**Product**
A bare frame kit for a five-inch FPV quadcopter, 220 mm between diagonal motors. The customer adds motors, propellers, electronics, camera and battery.

**Who needs it, and why**
- Schools and colleges order it from our catalogue to teach drone building.
- Most kits stay on the bench: built, wired, run without propellers, stripped and built again.
- Clubs will want to fly the same layout, and to repair it after a crash.

**Must fit**
- 127 mm propellers, at least 3 mm clear of each other and of the body
- Motors up to 28 mm across, M3 holes on 16 or 19 mm circles
- M3 board stack on a 30.5 or 20 mm square, up to 16 mm tall; a second 20 mm square for the radio
- Camera 19 mm wide and tall, M2 side screws 7 mm from its back, tilting 0 to 40°
- Battery up to 250 g and action camera up to 150 g

**Targets**
- Frame mass: 130 g at most
- Storage tray: 200 × 250 × 50 mm, propellers off
- Thrust: 14 N per motor; flying mass 0.7 kg
- A motor rises no more than 1 mm at full thrust
- At least 5 mm of air under the lowest hard part when parked
- Damage at one corner is repaired without scrapping the rest, in 15 minutes, with one hand tool for the frame's own fastenings
- Fastenings survive motor vibration

**Volume and cost**
- 3,000 kits a year
- Factory cost: €15 a kit at most

**Our shop**
We have mills, lathes, routers, laser cutting, a press brake and printers. Outside suppliers do moulding, casting, die cutting, extrusion, plating and standard hardware.

---

## What full throttle does

Four motors at 14 N lift 0.7 kg, so everything on board feels 4 × 14 / 0.7 = 80 N per kilogram. The battery then presses with 20 N and the action camera with 12 N. Each motor also bends its support about the body. That moment sizes the frame.

On the bench there is no thrust. There the kit must go together easily, come apart again and be cheap.

## Placing four propellers round a narrow body

| Choice | Alternative | Why it loses |
|---|---|---|
| Motors 132 mm apart lengthwise, 176 mm across | Square, 155.6 mm each way | On the same 220 mm diagonal, the front propellers would reach about 5 mm over the deck near its front fixings |
| Four separate arms | One cross-shaped plate | One broken corner scraps a 166 × 210 mm piece |
| 20 mm between decks | 30 mm | Height becomes 51.5 mm, too tall for the tray |

The wide layout leaves 132 − 127 = 5 mm between propellers. The top deck's front prongs reach 20 mm from the centreline, so the body clearance is 88 − 20 − 63.5 = 4.5 mm. Moving the front propellers outward also helps the camera's view.

## Sheet: the price against the stiffness

| Sheet for arms and plates | Result |
|---|---|
| Phenolic laminate, 7 GPa, 130 MPa | Cheap and non-conducting, but flexible |
| Carbon-epoxy laminate, 55 GPa, 600 MPa | Stiff, but dearer |
| Aluminium | The sheet pieces hold about 54 cm³, so they alone weigh about 150 g |

Aluminium breaks the mass limit. Our shop's material list has no carbon-epoxy, so phenolic laminate stands in for it in the listed kit. It suits the €15 aim and the bench use. It also can't short a pupil's loose wire.

This choice costs stiffness. An arm is 12 mm wide and 4.5 mm thick, and stands about 82 mm free of the plates. Its lift is FL³/3EI = 14 × 82³ / (3 × 7,000 × 91) ≈ 4 mm. Carbon-epoxy of the same size gives about 0.5 mm. The plates' own bending adds to both. **I therefore don't release the phenolic kit for flight.** Arms and plates that fly must be cut to the same outlines from carbon-epoxy laminate with at least the properties above.

## Holding an arm without a heavy joint

Each arm root lies between the 2.5 mm bottom plate and a 2 mm clamp plate. The two plates take the bending moment as a couple. Two M3 screws per arm run up into press nuts in the bottom plate.

The weakest arm section passes through both screw holes, where 9.5 mm of width is left. If the whole moment reached it, the stress would be 14 × 88 / (9.5 × 4.5² / 6) ≈ 38 MPa.

The clamp plate is worse off. If each root pushes only at its tip, about 28 mm inside the bottom plate's edge, it pushes with 14 × 82 / 28 ≈ 41 N. The four push with about 160 N, and half of that acts about 18 mm from the plate's 22 mm waist: 80 × 18 / (22 × 2² / 6) ≈ 100 MPa. That is a pessimistic load path, but the margin in phenolic is thin.

The pointed roots meet at the centre with 0.1 mm between faces, so a blow on an arm's end can pass to its neighbours as well as to the screws. The root holes are reamed to 3 mm H7 and the screws act as dowels.

With the thinnest screws an arm can still swing: 0.13 mm of play over an 8.1 mm screw pitch becomes about 1.4 mm at the motor. Two arms left leaning together would cut the 5 mm propeller gap to under 3 mm. They must be squared before tightening.

Neighbouring corners are mirror images. One arm outline serves all four, because every second arm is turned over.

## Letting the arm screws carry the boards

The inner arm screws lie on the 30.5 mm square. At 14 mm long they stand 3.5 mm above their nuts as studs for the stack. Separate board screws would crowd four more holes into the roots. The outer screws are 10 mm long and end inside their nuts.

Above the nuts, 18.5 mm remains for boards. Holes on a 20 mm square pass through the whole root joint for smaller stacks, and the radio gets its own 20 mm square at the rear.

## A camera that tilts between two decks

Two soft brackets push over the front standoffs. Their 4.8 mm bore grips the 5 mm knurl, so height and heading are set by hand. With the brackets parallel, their cheeks are 19 mm apart.

A tilting camera swings its lower back corner down: √(7² + 9.5²) = 11.8 mm from the pivot, with only 10 mm available below mid-height. Each bracket is 10 mm tall in a 20 mm bay, so it can rise up to 5 mm. About 2 mm is enough. The top deck is forked round the camera and bevelled 1.5 mm underneath, to clear the camera's top as it swings back.

## Making 3,000 kits

| Piece | Count | Material | Process and what it asks |
|---|---|---|---|
| Arm | 4 | Phenolic laminate, 4.5 mm | Drilled, reamed, routed; root holes and butt faces in one set-up |
| Bottom plate | 1 | Phenolic laminate, 2.5 mm | Drilled, reamed, routed; rounded inside corners |
| Clamp plate | 1 | Phenolic laminate, 2 mm | Routed from the top plate's sheet |
| Top plate | 1 | Phenolic laminate, 2 mm | Routed, then turned over for the bevel |
| Camera bracket | 2 | TPU | Injection moulded; draft from a middle parting plane, one side core |
| Battery pad | 1 | Foam, 2.5 mm | Die-cut, adhesive back |
| Landing pad | 4 | Foam, 10 mm | Die-cut, adhesive back |

Bought parts are eight knurled aluminium standoffs, eight M3 press nuts and 24 M3 button screws: sixteen of 8 mm, four of 10 mm and four of 14 mm. All the screws take a 2 mm hex key.

## Leads and straps

Motor leads are taped along the arms. The battery lead has a notch in a top-deck window. Slots take ties for the action camera and aerials, and recesses in the deck's edges stop the battery straps from sliding.

## Building it, and changing an arm

1. Press in the nuts, then screw on the standoffs. They go first because the frame stands on them in the next step.
2. Turn the frame over. Place one arm and the clamp plate, and start that arm's screws.
3. Slide in the other arms, each notch passing its standoff screw head. Start their screws.
4. Square the arms and tighten crosswise.
5. Fit the brackets, top plate and pads. The customer's boards and camera go in before the top plate.

Every screw takes removable threadlocker. To change an arm, release the boards, remove two screws, loosen the other six and slide the arm out.

## Against the brief

| Target | Verdict |
|---|---|
| 220 mm diagonal; 3 mm propeller clearance | Met at rest with the arms squared: 4.5 mm at the tightest place. At full thrust a phenolic arm's end tips by 14 × 82² / (2 × 7,000 × 91) ≈ 0.07 rad, which leans the propellers inward, so the running clearance is to be tested |
| Motor and board patterns; 16 mm stack | Motors met: the slots reach both the 16 and 19 mm circles, and a 28 mm motor's 14 mm radius lies inside the arm's 17 mm rim. Boards met on the 30.5 mm square, with 18.5 mm above the nuts; boards on the 20 mm square must also clear the inner studs, which stand 5 mm above the deck, so their fit is to be tested |
| Camera tilt 0 to 40° | Met for room, with brackets raised up to about 2 mm; grip to be tested |
| 130 g | Met: 115.2 g specified in carbon-epoxy, and phenolic sheet is lighter |
| Tray | Met: about 166 × 210 × 41.5 mm |
| 14 N per motor | To be tested; the clamp plate is the weak spot |
| 1 mm motor rise | **Missed**: about 4 mm in phenolic, before the plates' own bending. The sheet must change to carbon-epoxy; its 0.5 mm also leaves out that bending, which must be worked out before any release for flight |
| Battery and action camera loads | To be tested |
| 5 mm ground clearance | Not shown: 10 − 2 − 1.65 = 6.35 mm under the clamp screws with the foam pads unpressed. A foam grade must be chosen that sinks no more than 1.35 mm under the 0.7 kg craft |
| One-corner repair | Met for separate arms and one key; 15 minutes to be tested |
| Vibration | To be tested |
| €15 | Not costed; phenolic sheet, one arm outline, one bracket mould and standard hardware serve it. This kit and the dearer carbon-epoxy one for flight must both be priced before release |

At 14 N / 4 mm = 3,500 N/m and with a 38 g moving mass, the phenolic arm's first bending mode is √(3,500 / 0.038) / 2π ≈ 48 Hz. That is a second reason to keep this sheet on the bench.

design.py (build123d, millimetres) builds the pieces and their assembly, and ends with product, the parts list, where each made piece names the folder of its shop programs. Its other words: bodies: what moves as one, the first standing still; joins: how the copies of a body hold; joints: a tree, each at 0 in the pose drawn; holds_by: the pair that keeps a setting, or hand, or load; stops: copies that meet at the end of a range; order: each copy with the way it comes from, and how far; show: about six seconds of the product at work; part_of: the larger machine; carries: the load of its use; yearly: how many are made in a year; spec: the ratings, loads, sizes and flows of such a product; tools: tool points with their payload; tolerances: datums, sizes and fits that matter, by piece.

FILE: design.py
"""Five-inch FPV quadcopter frame, 220 mm, low deck. The camera end points to -x."""
import math

from build123d import *


# Sheets and layers, from the floor up
CARBON_SHEET = "3K twill carbon-epoxy laminate"  # all arms and plates that fly: 55 GPa and 600 MPa in bending at least
LAMINATE = "phenolic laminate"
FOOT_H, ARM_T, BOTTOM_T, POST_H, TOP_T, PAD_T = 10, 4.5, 2.5, 20, 2, 2.5
CLAMP_T = 2
ARM_Z = FOOT_H
CLAMP_Z = ARM_Z - CLAMP_T
BOTTOM_Z = ARM_Z + ARM_T
POST_Z = BOTTOM_Z + BOTTOM_T
TOP_Z = POST_Z + POST_H
PAD_Z = TOP_Z + TOP_T

# Layout
MOTOR_X, MOTOR_Y = 66, 88  # the seats of the four rotor axes: 220 across the diagonal, 5 between 127 mm propellers
ARM_HEADING = 51.5
STACK, SMALL_STACK = 30.5, 20  # the standard flight-controller squares
INNER_NUT, OUTER_NUT = (STACK / 2, STACK / 2), (9.8, 21.2)
FRONT_POST_X, MID_POST_X, REAR_POST_X, POST_Y = -68, 24, 59, 15
NOSE_X, TAIL_X, DECK_Y = -71.5, 62, 18
CORNERS = [(1, 1), (-1, 1), (-1, -1), (1, -1)]
POSTS = [(x, side * POST_Y) for x in (FRONT_POST_X, -MID_POST_X, MID_POST_X, REAR_POST_X) for side in (-1, 1)]
INNER_NUTS = [(sx * INNER_NUT[0], sy * INNER_NUT[1]) for sx, sy in CORNERS]
OUTER_NUTS = [(sx * OUTER_NUT[0], sy * OUTER_NUT[1]) for sx, sy in CORNERS]
SMALL_STACK_HOLES = [(sx * SMALL_STACK / 2, sy * SMALL_STACK / 2) for sx, sy in CORNERS]

# Holes
M3, M3_PITCH = 3, 0.5
BOARD_HOLE, CENTRE_HOLE = 3, 4.5
DECK_HOLE, LEAD_IN = 3.2, 0.3
ROOT_HOLE = 3  # reamed H7: the arm's two M3 6g screws, 0.02 to 0.13 under size, are its dowels
NUT_SEAT = 4.2  # reamed H7, the standard seat of an M3 broaching nut

# Arm: origin on the motor's axis, x outward along the shank
SHANK_W = 12
GUARD_R, GUARD_ANGLE = 17, 80  # the rim that takes a crash before the motor does
NOTCH_AT, NOTCH_ANGLE, NOTCH_R, NOTCH_EDGE_R = 16.5, 33.5, 2.75, 1.5
NECK = [(-17, SHANK_W / 2, 4), (-7.5, 12.6, 12), (-0.8, 13.3, 2)]  # x, y, corner radius
GUARD_CORNER_R = 3
MOTOR_BORE, MOTOR_PCD, MOTOR_SLOT_W, MOTOR_SLOT_ANGLE = 8, (16, 19), 3.2, 45  # the standard 16 and 19 mm M3 motor patterns
FLARE_X, FLARE_R, FLARE_END = -65, 10, (26.5, 16)  # the end is in the frame's x and y
HORN_R, HORN_ROOT_R = 4.8, 1.5
HEAD_ROOM = 6.1  # open notch that runs on the standoff screw's head as the arm slides in
HORN_TIP_R = 0.5
BUTT_GAP, ROOT_R = 0.1, 1  # the pointed root butts on both its neighbours, with room for the scatter of both faces
BUTT_BAND, ROOT_POSITION = BUTT_GAP / 2, 0.1  # plus or minus on each butt face; the zone of the root holes and nut seats

# Bottom plate; the middle of its nose is straight
DECK_CORNER_R, WINDOW_R = 3, 1.5
WING = [(2.2, 20.8, 1.5), (8, 26.6, 5), (27.8, DECK_Y, 10)]
FRONT_BAY_X, FRONT_BAY_WINDOW = -46, 14
REAR_BAY_X, REAR_BAY_WINDOW = 41.5, 11.5
NOSE_SLOT_X = -51.5  # a tie slot at each side of the camera bay
NOSE_SLOTS = [(NOSE_SLOT_X, side * POST_Y) for side in (1, -1)]

# Clamp plate
CLAMP_X = 20  # clear of the standoff screws
CLAMP_Y = 24.4
CLAMP_LOBE = [(2, 17, 1.5), (7.4, CLAMP_Y, 3)]
CLAMP_END = [(12.5, CLAMP_Y, 3), (CLAMP_X, 16.5, 3), (CLAMP_X, 12, 3), (10, 0, 3)]

# Top plate
FORK_X, FORK_Y, FORK_R = -51.8, 10.8, 4.5
FORK_BEVEL, BEVEL_W = 1.5, 23  # 45 degrees under the fork's edge, for the tilted camera's top
BEVEL_X = FORK_X + FORK_BEVEL - FORK_R
PRONG_Y, PRONG_END_X, PRONG_RAMP, PRONG_R = 20, -57.5, 3, 4
STRAP_Y, STRAP_RAMP, STRAP_R = 16, 2, 1.5
STRAP_BAYS = [(-21, -1), (1, 21), (27, 53)]  # edge recesses that keep the battery straps in place
WINDOW_W = 13.5
FRONT_WINDOW_X = -36
MID_WINDOWS = [(-7.5, WINDOW_W), (10.5, WINDOW_W)]  # x, length
REAR_WINDOW = (37, 12.5)
LEAD_NOTCH, LEAD_NOTCH_D, LEAD_NOTCH_EDGE_R = (17.5, -6.5), 4.6, 0.5
TIE_SLOT_X, TIE_SLOT = (-59.5, -43.5), (6, 1.5)
AERIAL_SLOT_X, AERIAL_SLOT_Y, AERIAL_SLOT, AERIAL_SLOT_R = (48, 55), 4.8, (4.5, 2.5), 1
TIE_SLOTS = [(x, side * POST_Y) for x in TIE_SLOT_X for side in (1, -1)]
AERIAL_SLOTS = [(x, side * AERIAL_SLOT_Y) for x in AERIAL_SLOT_X for side in (1, -1)]

PAD_FRONT_X, PAD_Y, PAD_R = -18, 16.8, 1
PAD_REAR_WINDOW, PAD_WINDOW_R, PAD_RELIEF = (45, 28), 2, 6.6
FOOT_L, FOOT_W, FOOT_X = 29, 10, -34.5  # along the arm, from the motor

# Camera bracket: origin in the middle of the sleeve, cheek toward +x
CAMERA_W = 19  # the standard micro camera; with its screws up to 7 from its back it tilts 0 to 45 degrees, the brackets rising up to 1.8
SLEEVE_D, BRACKET_H = 7.5, 10
SLEEVE_BORE = 4.8  # at its waist, drafted to both ends; it grips the standoff's knurl and slides at about 25 N
CHEEK_IN = POST_Y - CAMERA_W / 2
CHEEK_T, CHEEK_START, CHEEK_L, CHEEK_ROOT_R, CHEEK_EDGE_R = 2.3, 6, 16, 2, 0.5
PIVOT_X, PIVOT_D, BOSS_D, BOSS_H, RECESS_D, RECESS_FLOOR = 11, 2.3, 6.2, 0.6, 4.4, 1.2  # for the camera's M2 screws
PIVOT_PLANE = Plane((PIVOT_X, -CHEEK_IN, 0), z_dir=(0, 1, 0))  # on the cheek's inner face
DRAFT = 0.5
BRACKET_Z = POST_Z + POST_H / 2
NEAR_SPLAY, FAR_SPLAY = 10, 15

# Bought hardware
HEAD_D, HEAD_H, HEAD_RIM, HEAD_TOP_D, SOCKET_AF, SOCKET_DEPTH, SCREW_TIP = 5.7, 1.65, 0.25, 2.6, 2, 1.1, 0.35
DECK_SCREW_L = 8
OUTER_SCREW_L, INNER_SCREW_L = 10, 14
NUT_D, NUT_H, NUT_EDGE = 6.3, 1.5, 0.3
NUT_SHANK_L, NUT_PILOT_D, NUT_PILOT_L, NUT_TEETH = 2.2, 4.1, 0.5, 24
NUT_KNURL_D = 4.65  # over the teeth, which broach their own grooves 0.22 deep in the seat
POST_D, KNURL_DEPTH, KNURL_TEETH, KNURL_HELIX = 5, 0.15, 16, 25
KNURL_GAP, KNURL_SINK = 0.05, 0.06  # between the diamonds' feet, and how deep these stand in the core
POST_MOUTH = 0.2


def polar(radius, angle):
    return radius * math.cos(math.radians(angle)), radius * math.sin(math.radians(angle))


def on_arm(x, y):
    """A place of the frame in the coordinates of the rear far arm."""
    v = Vector(x - MOTOR_X, y - MOTOR_Y).rotate(Axis.Z, -ARM_HEADING)
    return v.X, v.Y


def mirrored(half):
    """The corners of an outline that is symmetric about x, from those on its +y side."""
    return half + [(x, -y, r) for x, y, r in reversed(half) if y]


def round_corners(sketch, corners):
    """Rounds the vertex nearest to each (x, y, radius) of the sketch that is being built."""
    for x, y, radius in corners:
        if radius:
            fillet(sketch.vertices().sort_by_distance((x, y, 0))[0], radius)


def round_notch(sketch):
    """Rounds the two points where the lead notch opens into its window."""
    on_notch = sketch.vertices().filter_by(lambda v: math.isclose(math.dist((v.X, v.Y), LEAD_NOTCH), LEAD_NOTCH_D / 2, abs_tol=0.01))
    fillet(on_notch.sort_by(Axis.X)[:2], LEAD_NOTCH_EDGE_R)


def make_arm():
    """One outline for all four corners: the neighbouring arm is the same piece turned over."""
    post_x, post_y = on_arm(MID_POST_X, POST_Y)
    slope, half_gap = math.tan(math.radians(ARM_HEADING)), BUTT_GAP / 2
    tip_x, tip_y = on_arm(half_gap, half_gap)
    root_y = post_y + HEAD_ROOM / 2
    root = [
        (tip_x + (SHANK_W / 2 - tip_y) * slope, SHANK_W / 2, ROOT_R),
        (tip_x, tip_y, ROOT_R),
        (tip_x + (tip_y - root_y) / slope, root_y, ROOT_R),
        (post_x, root_y, 0),
    ]
    flare = [(*on_arm(*FLARE_END), 0), (FLARE_X, -SHANK_W / 2, FLARE_R)]
    guard_x, guard_y = polar(GUARD_R, GUARD_ANGLE)
    corners = [(guard_x, guard_y, GUARD_CORNER_R), *reversed(NECK), *root, *flare, *[(x, -y, r) for x, y, r in NECK], (guard_x, -guard_y, GUARD_CORNER_R)]
    notches = [polar(NOTCH_AT, side * NOTCH_ANGLE) for side in (1, -1)]
    notch_half = math.degrees(NOTCH_R / GUARD_R)
    with BuildPart() as arm:
        with BuildSketch() as outline:
            with BuildLine():
                Polyline([c[:2] for c in corners])
                ThreePointArc((guard_x, -guard_y), (GUARD_R, 0), (guard_x, guard_y))
            make_face()
            with Locations(notches):
                Circle(NOTCH_R, mode=Mode.SUBTRACT)
            with Locations((post_x, post_y)):
                Circle(HORN_R)
                Circle(HEAD_ROOM / 2, mode=Mode.SUBTRACT)
            with Locations((post_x, root_y)):
                Rectangle(2 * HORN_R, 3 * HORN_R, align=(Align.MAX, Align.MAX), mode=Mode.SUBTRACT)
            round_corners(outline, corners)
            round_corners(outline, [(*polar(GUARD_R, side * NOTCH_ANGLE + way * notch_half), NOTCH_EDGE_R) for side in (1, -1) for way in (1, -1)])
            round_corners(outline, [(post_x + HORN_R, post_y, HORN_ROOT_R), (post_x, post_y - HORN_R, HORN_TIP_R), (post_x, post_y - HEAD_ROOM / 2, HORN_TIP_R)])
        extrude(amount=ARM_T)
        with BuildSketch():  # motor seat
            Circle(MOTOR_BORE / 2)
            with PolarLocations(sum(MOTOR_PCD) / 4, 4, start_angle=MOTOR_SLOT_ANGLE):
                SlotCenterToCenter((MOTOR_PCD[1] - MOTOR_PCD[0]) / 2, MOTOR_SLOT_W)
        extrude(amount=ARM_T, mode=Mode.SUBTRACT)
        with Locations(on_arm(*INNER_NUT), on_arm(*OUTER_NUT)):
            Hole(ROOT_HOLE / 2)
        chamfer(arm.edges(Select.LAST).filter_by(GeomType.CIRCLE), LEAD_IN)  # on both faces, as either may meet the screws
        with Locations(on_arm(SMALL_STACK / 2, SMALL_STACK / 2)):  # passage for a small stack's screw
            Hole(DECK_HOLE / 2)
    return arm.part


def make_bottom_plate():
    corners = mirrored([(TAIL_X, DECK_Y, DECK_CORNER_R), *reversed(WING), *[(-x, y, r) for x, y, r in WING], (NOSE_X, DECK_Y, DECK_CORNER_R)])
    with BuildPart() as plate:
        with BuildSketch() as outline:
            Polygon([c[:2] for c in corners], align=None)
            round_corners(outline, corners)
            for x, size in ((FRONT_BAY_X, FRONT_BAY_WINDOW), (REAR_BAY_X, REAR_BAY_WINDOW)):
                with Locations((x, 0)):
                    RectangleRounded(size, size, WINDOW_R, mode=Mode.SUBTRACT)
            with Locations(NOSE_SLOTS):
                SlotOverall(*TIE_SLOT, mode=Mode.SUBTRACT)
        extrude(amount=BOTTOM_T)
        Hole(CENTRE_HOLE / 2)
        with Locations(POSTS):
            Hole(DECK_HOLE / 2)
        with Locations((0, 0), (REAR_BAY_X, 0)), Locations(SMALL_STACK_HOLES):
            Hole(BOARD_HOLE / 2)
        with Locations((0, 0, BOTTOM_T)), Locations(INNER_NUTS + OUTER_NUTS):
            CounterSinkHole(NUT_SEAT / 2, NUT_SEAT / 2 + LEAD_IN, counter_sink_angle=90)
    return plate.part


def make_clamp_plate():
    """An X under the arm roots: with the bottom plate it takes their bending moment. Its chamfered face takes the screws."""
    quarter = CLAMP_LOBE + CLAMP_END
    corners = mirrored([*reversed(quarter), *[(-x, y, r) for x, y, r in quarter]])
    with BuildPart() as plate:
        with BuildSketch() as outline:
            Polygon([c[:2] for c in corners], align=None)
            round_corners(outline, corners)
        extrude(amount=CLAMP_T)
        with Locations(SMALL_STACK_HOLES):
            Hole(DECK_HOLE / 2)
        with Locations((0, 0, CLAMP_T)), Locations(INNER_NUTS + OUTER_NUTS):  # wider than the arms' holes, to pass eight fixed screws
            CounterSinkHole(DECK_HOLE / 2, DECK_HOLE / 2 + LEAD_IN, counter_sink_angle=90)
    return plate.part


def make_top_plate():
    half = [(FORK_X, FORK_Y, FORK_R), (NOSE_X, FORK_Y, PRONG_R), (NOSE_X, PRONG_Y, PRONG_R), (PRONG_END_X, PRONG_Y, STRAP_R), (PRONG_END_X + PRONG_RAMP, DECK_Y, STRAP_R)]
    for start, end in STRAP_BAYS:
        half += [(start, DECK_Y, STRAP_R), (start + STRAP_RAMP, STRAP_Y, STRAP_R), (end - STRAP_RAMP, STRAP_Y, STRAP_R), (end, DECK_Y, STRAP_R)]
    corners = mirrored(half + [(TAIL_X, DECK_Y, DECK_CORNER_R)])[::-1]
    with BuildPart() as plate:
        with BuildSketch() as outline:
            Polygon([c[:2] for c in corners], align=None)
            round_corners(outline, corners)
        extrude(amount=TOP_T)
        with BuildSketch():  # the bevel runs out in the fork's corners
            with Locations((BEVEL_X, 0)):
                SlotOverall(BEVEL_W, 2 * FORK_R, rotation=90)
        extrude(amount=TOP_T, taper=45, mode=Mode.SUBTRACT)
        with BuildSketch() as windows:
            for x, length in ((FRONT_WINDOW_X, WINDOW_W), *MID_WINDOWS, REAR_WINDOW):
                with Locations((x, 0)):
                    RectangleRounded(length, WINDOW_W, WINDOW_R)
            with Locations(LEAD_NOTCH):  # under the pad's notch
                Circle(LEAD_NOTCH_D / 2)
            round_notch(windows)
        extrude(amount=TOP_T, mode=Mode.SUBTRACT)
        with BuildSketch():  # ties for an action camera in front, and for the aerials behind
            with Locations(TIE_SLOTS):
                SlotOverall(*TIE_SLOT)
            with Locations(AERIAL_SLOTS):
                RectangleRounded(*AERIAL_SLOT, AERIAL_SLOT_R)
        extrude(amount=TOP_T, mode=Mode.SUBTRACT)
        with Locations(POSTS):
            Hole(DECK_HOLE / 2)
    return plate.part


def make_battery_pad():
    with BuildPart() as pad:
        with BuildSketch() as outline:
            with Locations((PAD_FRONT_X, 0)):
                Rectangle(TAIL_X - PAD_FRONT_X, 2 * PAD_Y, align=(Align.MIN, Align.CENTER))
            for side in (1, -1):  # reliefs for the screw heads, open to the edge
                with Locations((MID_POST_X, side * (POST_Y + PAD_RELIEF / 2))):
                    SlotCenterToCenter(PAD_RELIEF, PAD_RELIEF, rotation=90, mode=Mode.SUBTRACT)
                with Locations((REAR_POST_X + PAD_RELIEF / 2, side * (POST_Y + PAD_RELIEF / 2))):
                    RectangleRounded(2 * PAD_RELIEF, 2 * PAD_RELIEF, PAD_RELIEF / 2, mode=Mode.SUBTRACT)
            fillet([v for v in outline.vertices() if math.isclose(abs(v.Y), PAD_Y) or math.isclose(v.X, TAIL_X)], PAD_R)
            for x, length in (*MID_WINDOWS, PAD_REAR_WINDOW):
                with Locations((x, 0)):
                    RectangleRounded(length, WINDOW_W, PAD_WINDOW_R, mode=Mode.SUBTRACT)
            with Locations(LEAD_NOTCH):
                Circle(LEAD_NOTCH_D / 2, mode=Mode.SUBTRACT)
            round_notch(outline)
        extrude(amount=PAD_T)
    return pad.part


def make_landing_pad():
    with BuildPart() as foot:
        with BuildSketch():
            SlotOverall(FOOT_L, FOOT_W)
        extrude(amount=FOOT_H)
    return foot.part


def make_camera_bracket():
    """Symmetric about its middle plane, so the near one is the far one turned over."""
    cheek_out = CHEEK_IN - CHEEK_T
    ramp_angle = math.atan2(-CHEEK_IN, CHEEK_START) - math.acos(SLEEVE_D / 2 / math.hypot(CHEEK_START, CHEEK_IN))
    ramp = polar(SLEEVE_D / 2, math.degrees(ramp_angle))
    root = (math.sqrt((SLEEVE_D / 2) ** 2 - cheek_out ** 2), -cheek_out)
    with BuildPart() as bracket:
        with BuildSketch() as outline:
            with BuildLine():
                Polyline(ramp, (CHEEK_START, -CHEEK_IN), (CHEEK_L, -CHEEK_IN), (CHEEK_L, -cheek_out), root)
                ThreePointArc(root, (0, SLEEVE_D / 2), ramp)
            make_face()
            round_corners(outline, [(*root, CHEEK_ROOT_R), (CHEEK_START, -CHEEK_IN, CHEEK_START), (CHEEK_L, -CHEEK_IN, CHEEK_EDGE_R), (CHEEK_L, -cheek_out, CHEEK_EDGE_R)])
        extrude(amount=BRACKET_H / 2)
        Hole(SLEEVE_BORE / 2)
        draft(bracket.faces() - bracket.faces().filter_by(Plane.XY), Plane.XY, DRAFT)
        chamfer(bracket.faces().sort_by(Axis.Z)[-1].inner_wires()[0].edges(), LEAD_IN)
        mirror(about=Plane.XY)
        with BuildSketch(PIVOT_PLANE.offset(RECESS_FLOOR)):
            Circle(BOSS_D / 2)
        extrude(amount=CHEEK_T + BOSS_H - RECESS_FLOOR)
        with Locations(PIVOT_PLANE.offset(CHEEK_T + BOSS_H)):
            CounterBoreHole(PIVOT_D / 2, RECESS_D / 2, CHEEK_T + BOSS_H - RECESS_FLOOR)
    return bracket.part


def make_standoff():
    """Diamond-knurled from end to end, and tapped M3 right through."""
    root_r = POST_D / 2 - KNURL_DEPTH
    width = 2 * root_r * math.sin(math.pi / KNURL_TEETH) - KNURL_GAP
    length = width / math.tan(math.radians(KNURL_HELIX))
    rows = math.floor(2 * POST_H / (length + KNURL_GAP))
    with BuildPart() as diamond:
        with BuildSketch():
            Polygon((length / 2, 0), (0, width / 2), (-length / 2, 0), (0, -width / 2), align=None)
        extrude(amount=KNURL_DEPTH + KNURL_SINK, taper=45)
    with BuildPart() as post:
        with BuildSketch():  # the floors of the knurl's grooves
            RegularPolygon(root_r, 2 * KNURL_TEETH)
        extrude(amount=POST_H)
        Hole(M3 / 2)
        chamfer(post.edges(Select.LAST).filter_by(GeomType.CIRCLE), POST_MOUTH)
        with Locations([Location((0, 0, row * POST_H / rows), (0, 0, row * 180 / KNURL_TEETH)) for row in range(1, rows)]):
            with PolarLocations(root_r - KNURL_SINK, KNURL_TEETH), Locations(Rot(0, 90, 0)):
                add(diamond)
    return post.part


def make_press_nut():
    """Broaching nut for 2.5 mm laminate: the screw draws its body onto z = 0, and the teeth keep it from turning."""
    with BuildPart() as nut:
        Cylinder(NUT_D / 2, NUT_H, align=(Align.CENTER, Align.CENTER, Align.MIN))
        Cylinder(NUT_PILOT_D / 2, NUT_SHANK_L, align=(Align.CENTER, Align.CENTER, Align.MAX))
        rims = nut.edges().filter_by(GeomType.CIRCLE).sort_by(Axis.Z)
        fillet(rims[-1], NUT_EDGE)
        chamfer(rims[0], NUT_EDGE)
        with BuildSketch():
            Polygon([polar(d / 2, k * 180 / NUT_TEETH) for k, d in enumerate([NUT_KNURL_D, NUT_SEAT] * NUT_TEETH)], align=None)
        extrude(amount=NUT_PILOT_L - NUT_SHANK_L)
        with Locations((0, 0, NUT_H)):
            CounterSinkHole(M3 / 2, M3 / 2 + NUT_EDGE, counter_sink_angle=90)
    return nut.part


def button_screw(length):
    """ISO 7380 M3; it bears on z = 0."""
    with BuildPart() as screw:
        with BuildSketch(Plane.XZ):
            with BuildLine():
                Polyline((HEAD_TOP_D / 2, HEAD_H), (0, HEAD_H), (0, -length), (M3 / 2 - SCREW_TIP, -length), (M3 / 2, SCREW_TIP - length), (M3 / 2, 0), (HEAD_D / 2, 0), (HEAD_D / 2, HEAD_RIM))
                RadiusArc((HEAD_D / 2, HEAD_RIM), (HEAD_TOP_D / 2, HEAD_H), -HEAD_D / 2)
            make_face()
        revolve(axis=Axis.Z)
        with BuildSketch(Plane.XY.offset(HEAD_H)):
            RegularPolygon(SOCKET_AF / 2, 6, major_radius=False)
        extrude(amount=-SOCKET_DEPTH, mode=Mode.SUBTRACT)
    return screw.part


def make_deck_screw():
    return button_screw(DECK_SCREW_L)


def make_outer_arm_screw():
    return button_screw(OUTER_SCREW_L)


def make_inner_arm_screw():
    return button_screw(INNER_SCREW_L)


def corner(sx, sy):
    """The motor's axis at the arm's underside, with x outward along the arm."""
    heading = sy * (ARM_HEADING if sx > 0 else 180 - ARM_HEADING)
    return Location((sx * MOTOR_X, sy * MOTOR_Y, ARM_Z), (0, 0, heading))


UPSIDE_DOWN = Rot(180, 0, 0)
ARM_PLACES = [corner(sx, sy) if sx == sy else corner(sx, sy) * Pos(0, 0, ARM_T) * UPSIDE_DOWN for sx, sy in CORNERS]

if __name__ == "__main__":
    arm, standoff, bracket, landing_pad = make_arm(), make_standoff(), make_camera_bracket(), make_landing_pad()
    nut, deck_screw, outer_screw, inner_screw = make_press_nut(), make_deck_screw(), make_outer_arm_screw(), make_inner_arm_screw()
    assembly = Compound(children=[
        Location((0, 0, BOTTOM_Z)) * make_bottom_plate(),  # Bottom plate-1
        *[Location((x, y, POST_Z)) * nut for x, y in INNER_NUTS + OUTER_NUTS],  # Press nut
        *[Location((x, y, POST_Z)) * standoff for x, y in POSTS],  # Standoff
        *[Location((x, y, BOTTOM_Z)) * UPSIDE_DOWN * deck_screw for x, y in POSTS],  # Deck screw
        *[place * arm for place in ARM_PLACES],  # Arm
        Location((0, 0, ARM_Z)) * UPSIDE_DOWN * make_clamp_plate(),  # Clamp plate-1
        *[Location((x, y, CLAMP_Z)) * UPSIDE_DOWN * inner_screw for x, y in INNER_NUTS],  # Inner arm screw
        *[Location((x, y, CLAMP_Z)) * UPSIDE_DOWN * outer_screw for x, y in OUTER_NUTS],  # Outer arm screw
        Location((FRONT_POST_X, -POST_Y, BRACKET_Z), (0, 0, -NEAR_SPLAY)) * UPSIDE_DOWN * bracket,  # Camera bracket-1
        Location((FRONT_POST_X, POST_Y, BRACKET_Z), (0, 0, FAR_SPLAY)) * bracket,  # Camera bracket-2
        Location((0, 0, TOP_Z)) * make_top_plate(),  # Top plate-1
        *[Location((x, y, PAD_Z)) * deck_screw for x, y in POSTS],  # Deck screw
        Location((0, 0, PAD_Z)) * make_battery_pad(),  # Battery pad-1
        *[corner(sx, sy) * Pos(FOOT_X, 0, -FOOT_H) * landing_pad for sx, sy in CORNERS],  # Landing pad
    ])


def copies(name, first, last):
    return [f"{name}-{k}" for k in range(first, last + 1)]


def stand_post(k):
    return [{"put": [f"Standoff-{k}"], "from": UP, "travel": 10}, {"put": [f"Deck screw-{k}"], "from": DOWN, "travel": 15}]


def slide_arm(k):
    (sx, sy), (x, y) = CORNERS[k - 1], polar(1, ARM_HEADING)
    return {"put": [f"Arm-{k}"], "from": [sx * x, sy * y, 0], "travel": 35}


def screw_arm(k):
    return {"put": [f"Inner arm screw-{k}", f"Outer arm screw-{k}"], "from": DOWN, "travel": 20}


UP, DOWN = [0, 0, 1], [0, 0, -1]
CARBON = {"material": LAMINATE, "finish": "#38383a carbon fibre"}
CRAFT_KG, BATTERY_KG, ACTION_CAMERA_KG, THRUST = 0.7, 0.25, 0.15, 14
FULL_THROTTLE = len(CORNERS) * THRUST / CRAFT_KG  # N on each kg that the frame carries
BRACKET_TRAVEL = (POST_H - BRACKET_H) / 2
BRACKETS = [("near bracket", "Camera bracket-1", "Standoff-1", -POST_Y), ("far bracket", "Camera bracket-2", "Standoff-2", POST_Y)]
ROOT_HOLES = [[*on_arm(x, y), ARM_T / 2] for x, y in (INNER_NUT, OUTER_NUT)]
BUTT_FACES = [[*on_arm(x, y), ARM_T / 2] for x, y in ((BUTT_GAP / 2, SHANK_W / 2), (SHANK_W / 2, BUTT_GAP / 2))]
NUT_SEATS = [[x, y, BOTTOM_T / 2] for x, y in INNER_NUTS + OUTER_NUTS]

# The kit is sold without motors, boards, camera or wiring, so it has no drives and no cables.
# The rotors and the camera's tilt come with the buyer's parts; the frame has their seats only.
product = {
    "name": "FPV quadcopter frame, 220 mm, low deck",
    "yearly": 3000,
    "part_of": "five-inch FPV quadcopter",
    "pieces": {
        "Arm": {"folder": "arm", **CARBON},
        "Bottom plate": {"folder": "bottom_plate", **CARBON},
        "Clamp plate": {"folder": "clamp_plate", **CARBON},
        "Top plate": {"folder": "top_plate", **CARBON},
        "Camera bracket": {"folder": "camera_bracket", "material": "TPU", "finish": "black plastic"},
        "Battery pad": {"folder": "battery_pad", "material": "foam", "finish": "#303030 foam"},
        "Landing pad": {"folder": "landing_pad", "material": "foam", "finish": "#f2a33c foam"},
        "Standoff": {"bought": f"knurled round standoff M3 x {POST_H}, threaded right through, outside {POST_D}, black anodised aluminium",
                     "material": "aluminium 6061-T6", "finish": "#1e1e20 anodised", "grams": 0.7,
                     "threads": [{"male": False, "d": M3, "pitch": M3_PITCH, "from": [0, 0, 0], "to": [0, 0, POST_H]}]},
        "Press nut": {"bought": "knurled broaching press nut M3 for 2.5 mm laminate, zinc-plated steel", "material": "cold-heading steel C10C", "finish": "zinc steel", "grams": 0.4,
                      "threads": [{"male": False, "d": M3, "pitch": M3_PITCH, "from": [0, 0, NUT_H], "to": [0, 0, -NUT_SHANK_L]}]},
        "Deck screw": {"bought": f"ISO7380 M3x{DECK_SCREW_L}", "finish": "blackened steel"},
        "Outer arm screw": {"bought": f"ISO7380 M3x{OUTER_SCREW_L}", "finish": "blackened steel"},
        "Inner arm screw": {"bought": f"ISO7380 M3x{INNER_SCREW_L}", "finish": "blackened steel"},
    },
    "bodies": {"frame": ["Bottom plate-1"], **{name: [bracket] for name, bracket, _, _ in BRACKETS}},
    # Every screw also takes removable threadlocker against the motors' vibration; it is not listed as a join
    "joins": [
        *[[nut, "Bottom plate-1", "press"] for nut in copies("Press nut", 1, 8)],
        ["Battery pad-1", "Top plate-1", "glue"],
        *[[pad, arm, "glue"] for pad, arm in zip(copies("Landing pad", 1, 4), copies("Arm", 1, 4))],
    ],
    # By hand, each bracket turns all round on its standoff and slides from deck to deck; it stays by the grip of its sleeve.
    "joints": [{"name": name, "type": "turn-slide", "on": "frame", "moves": name, "at": [FRONT_POST_X, y, BRACKET_Z], "axis": UP,
                "range": {"slide": [-BRACKET_TRAVEL, BRACKET_TRAVEL]}, "holds_by": [bracket, post]} for name, bracket, post, y in BRACKETS],
    "stops": [{"joint": f"{name}.slide", "at": way * BRACKET_TRAVEL, "between": [bracket, plate]}
              for name, bracket, _, _ in BRACKETS for way, plate in ((-1, "Bottom plate-1"), (1, "Top plate-1"))],
    # Deck screws are tightened to 0.5 N m, which the standoffs' ends bear. The frame then stands upside down on its standoffs.
    # Each further arm slides in between the plates until it butts, and takes its screws before it is let go.
    # The arm screws stay half a turn loose until all eight are in; the arms are squared, and the screws tightened crosswise to 0.9 N m.
    "order": [
        {"put": ["Bottom plate-1"]},
        {"put": copies("Press nut", 1, 8), "from": UP, "travel": 10},
        *[step for k in range(1, len(POSTS) + 1) for step in stand_post(k)],
        {"put": ["Arm-1"], "from": DOWN, "travel": 10},
        {"put": ["Clamp plate-1"], "from": DOWN, "travel": 10},
        screw_arm(1),
        *[step for k in (2, 4, 3) for step in (slide_arm(k), screw_arm(k))],
        {"put": copies("Camera bracket", 1, 2), "from": UP, "travel": 20},
        {"put": ["Top plate-1"], "from": UP, "travel": 10},
        {"put": copies("Deck screw", 9, 16), "from": UP, "travel": 15},
        {"put": ["Battery pad-1"], "from": UP, "travel": 10},
        {"put": copies("Landing pad", 1, 4), "from": DOWN, "travel": 10},
    ],
    "show": [
        {"move": {"near bracket.turn": NEAR_SPLAY - 90, "far bracket.turn": 90 - FAR_SPLAY}, "seconds": 1.2},
        {"move": {"near bracket.turn": NEAR_SPLAY, "far bracket.turn": -FAR_SPLAY}, "seconds": 1.3},
        {"move": {"near bracket.slide": -BRACKET_TRAVEL, "far bracket.slide": -BRACKET_TRAVEL}, "seconds": 1},
        {"move": {"near bracket.slide": BRACKET_TRAVEL, "far bracket.slide": BRACKET_TRAVEL}, "seconds": 1.5},
        {"move": {"near bracket.slide": 0, "far bracket.slide": 0}, "seconds": 1},
    ],
    "tools": [
        {"on": "Battery pad-1", "at": [MID_POST_X, 0, PAD_Z + PAD_T], "payload_kg": BATTERY_KG},
        {"on": "Top plate-1", "at": [FRONT_WINDOW_X, 0, PAD_Z], "payload_kg": ACTION_CAMERA_KG},
    ],
    "carries": [{"on": ["Battery pad-1"], "newtons": FULL_THROTTLE * BATTERY_KG}, {"on": ["Top plate-1"], "newtons": FULL_THROTTLE * ACTION_CAMERA_KG}],
    # The four roots meet each other while eight close screws hold them, so their faces, holes and nut seats are gauged.
    "tolerances": {
        "Arm": {"features": [*[{"at": at, "size": "H7", "position": ROOT_POSITION} for at in ROOT_HOLES], *[{"at": at, "place": BUTT_BAND} for at in BUTT_FACES]]},
        "Bottom plate": {"features": [{"at": at, "size": "H7", "position": ROOT_POSITION} for at in NUT_SEATS]},
    },
    "spec": {
        "grams": 115.2,
        "mates": [["Bottom plate-1", f"holes {STACK}"], ["Bottom plate-1", f"holes {SMALL_STACK}"]],
        "loads": [{"on": f"Arm-{k}", "newtons": THRUST, "way": UP, "at": [sx * MOTOR_X, sy * MOTOR_Y, BOTTOM_Z]} for k, (sx, sy) in enumerate(CORNERS, 1)],
    },
}
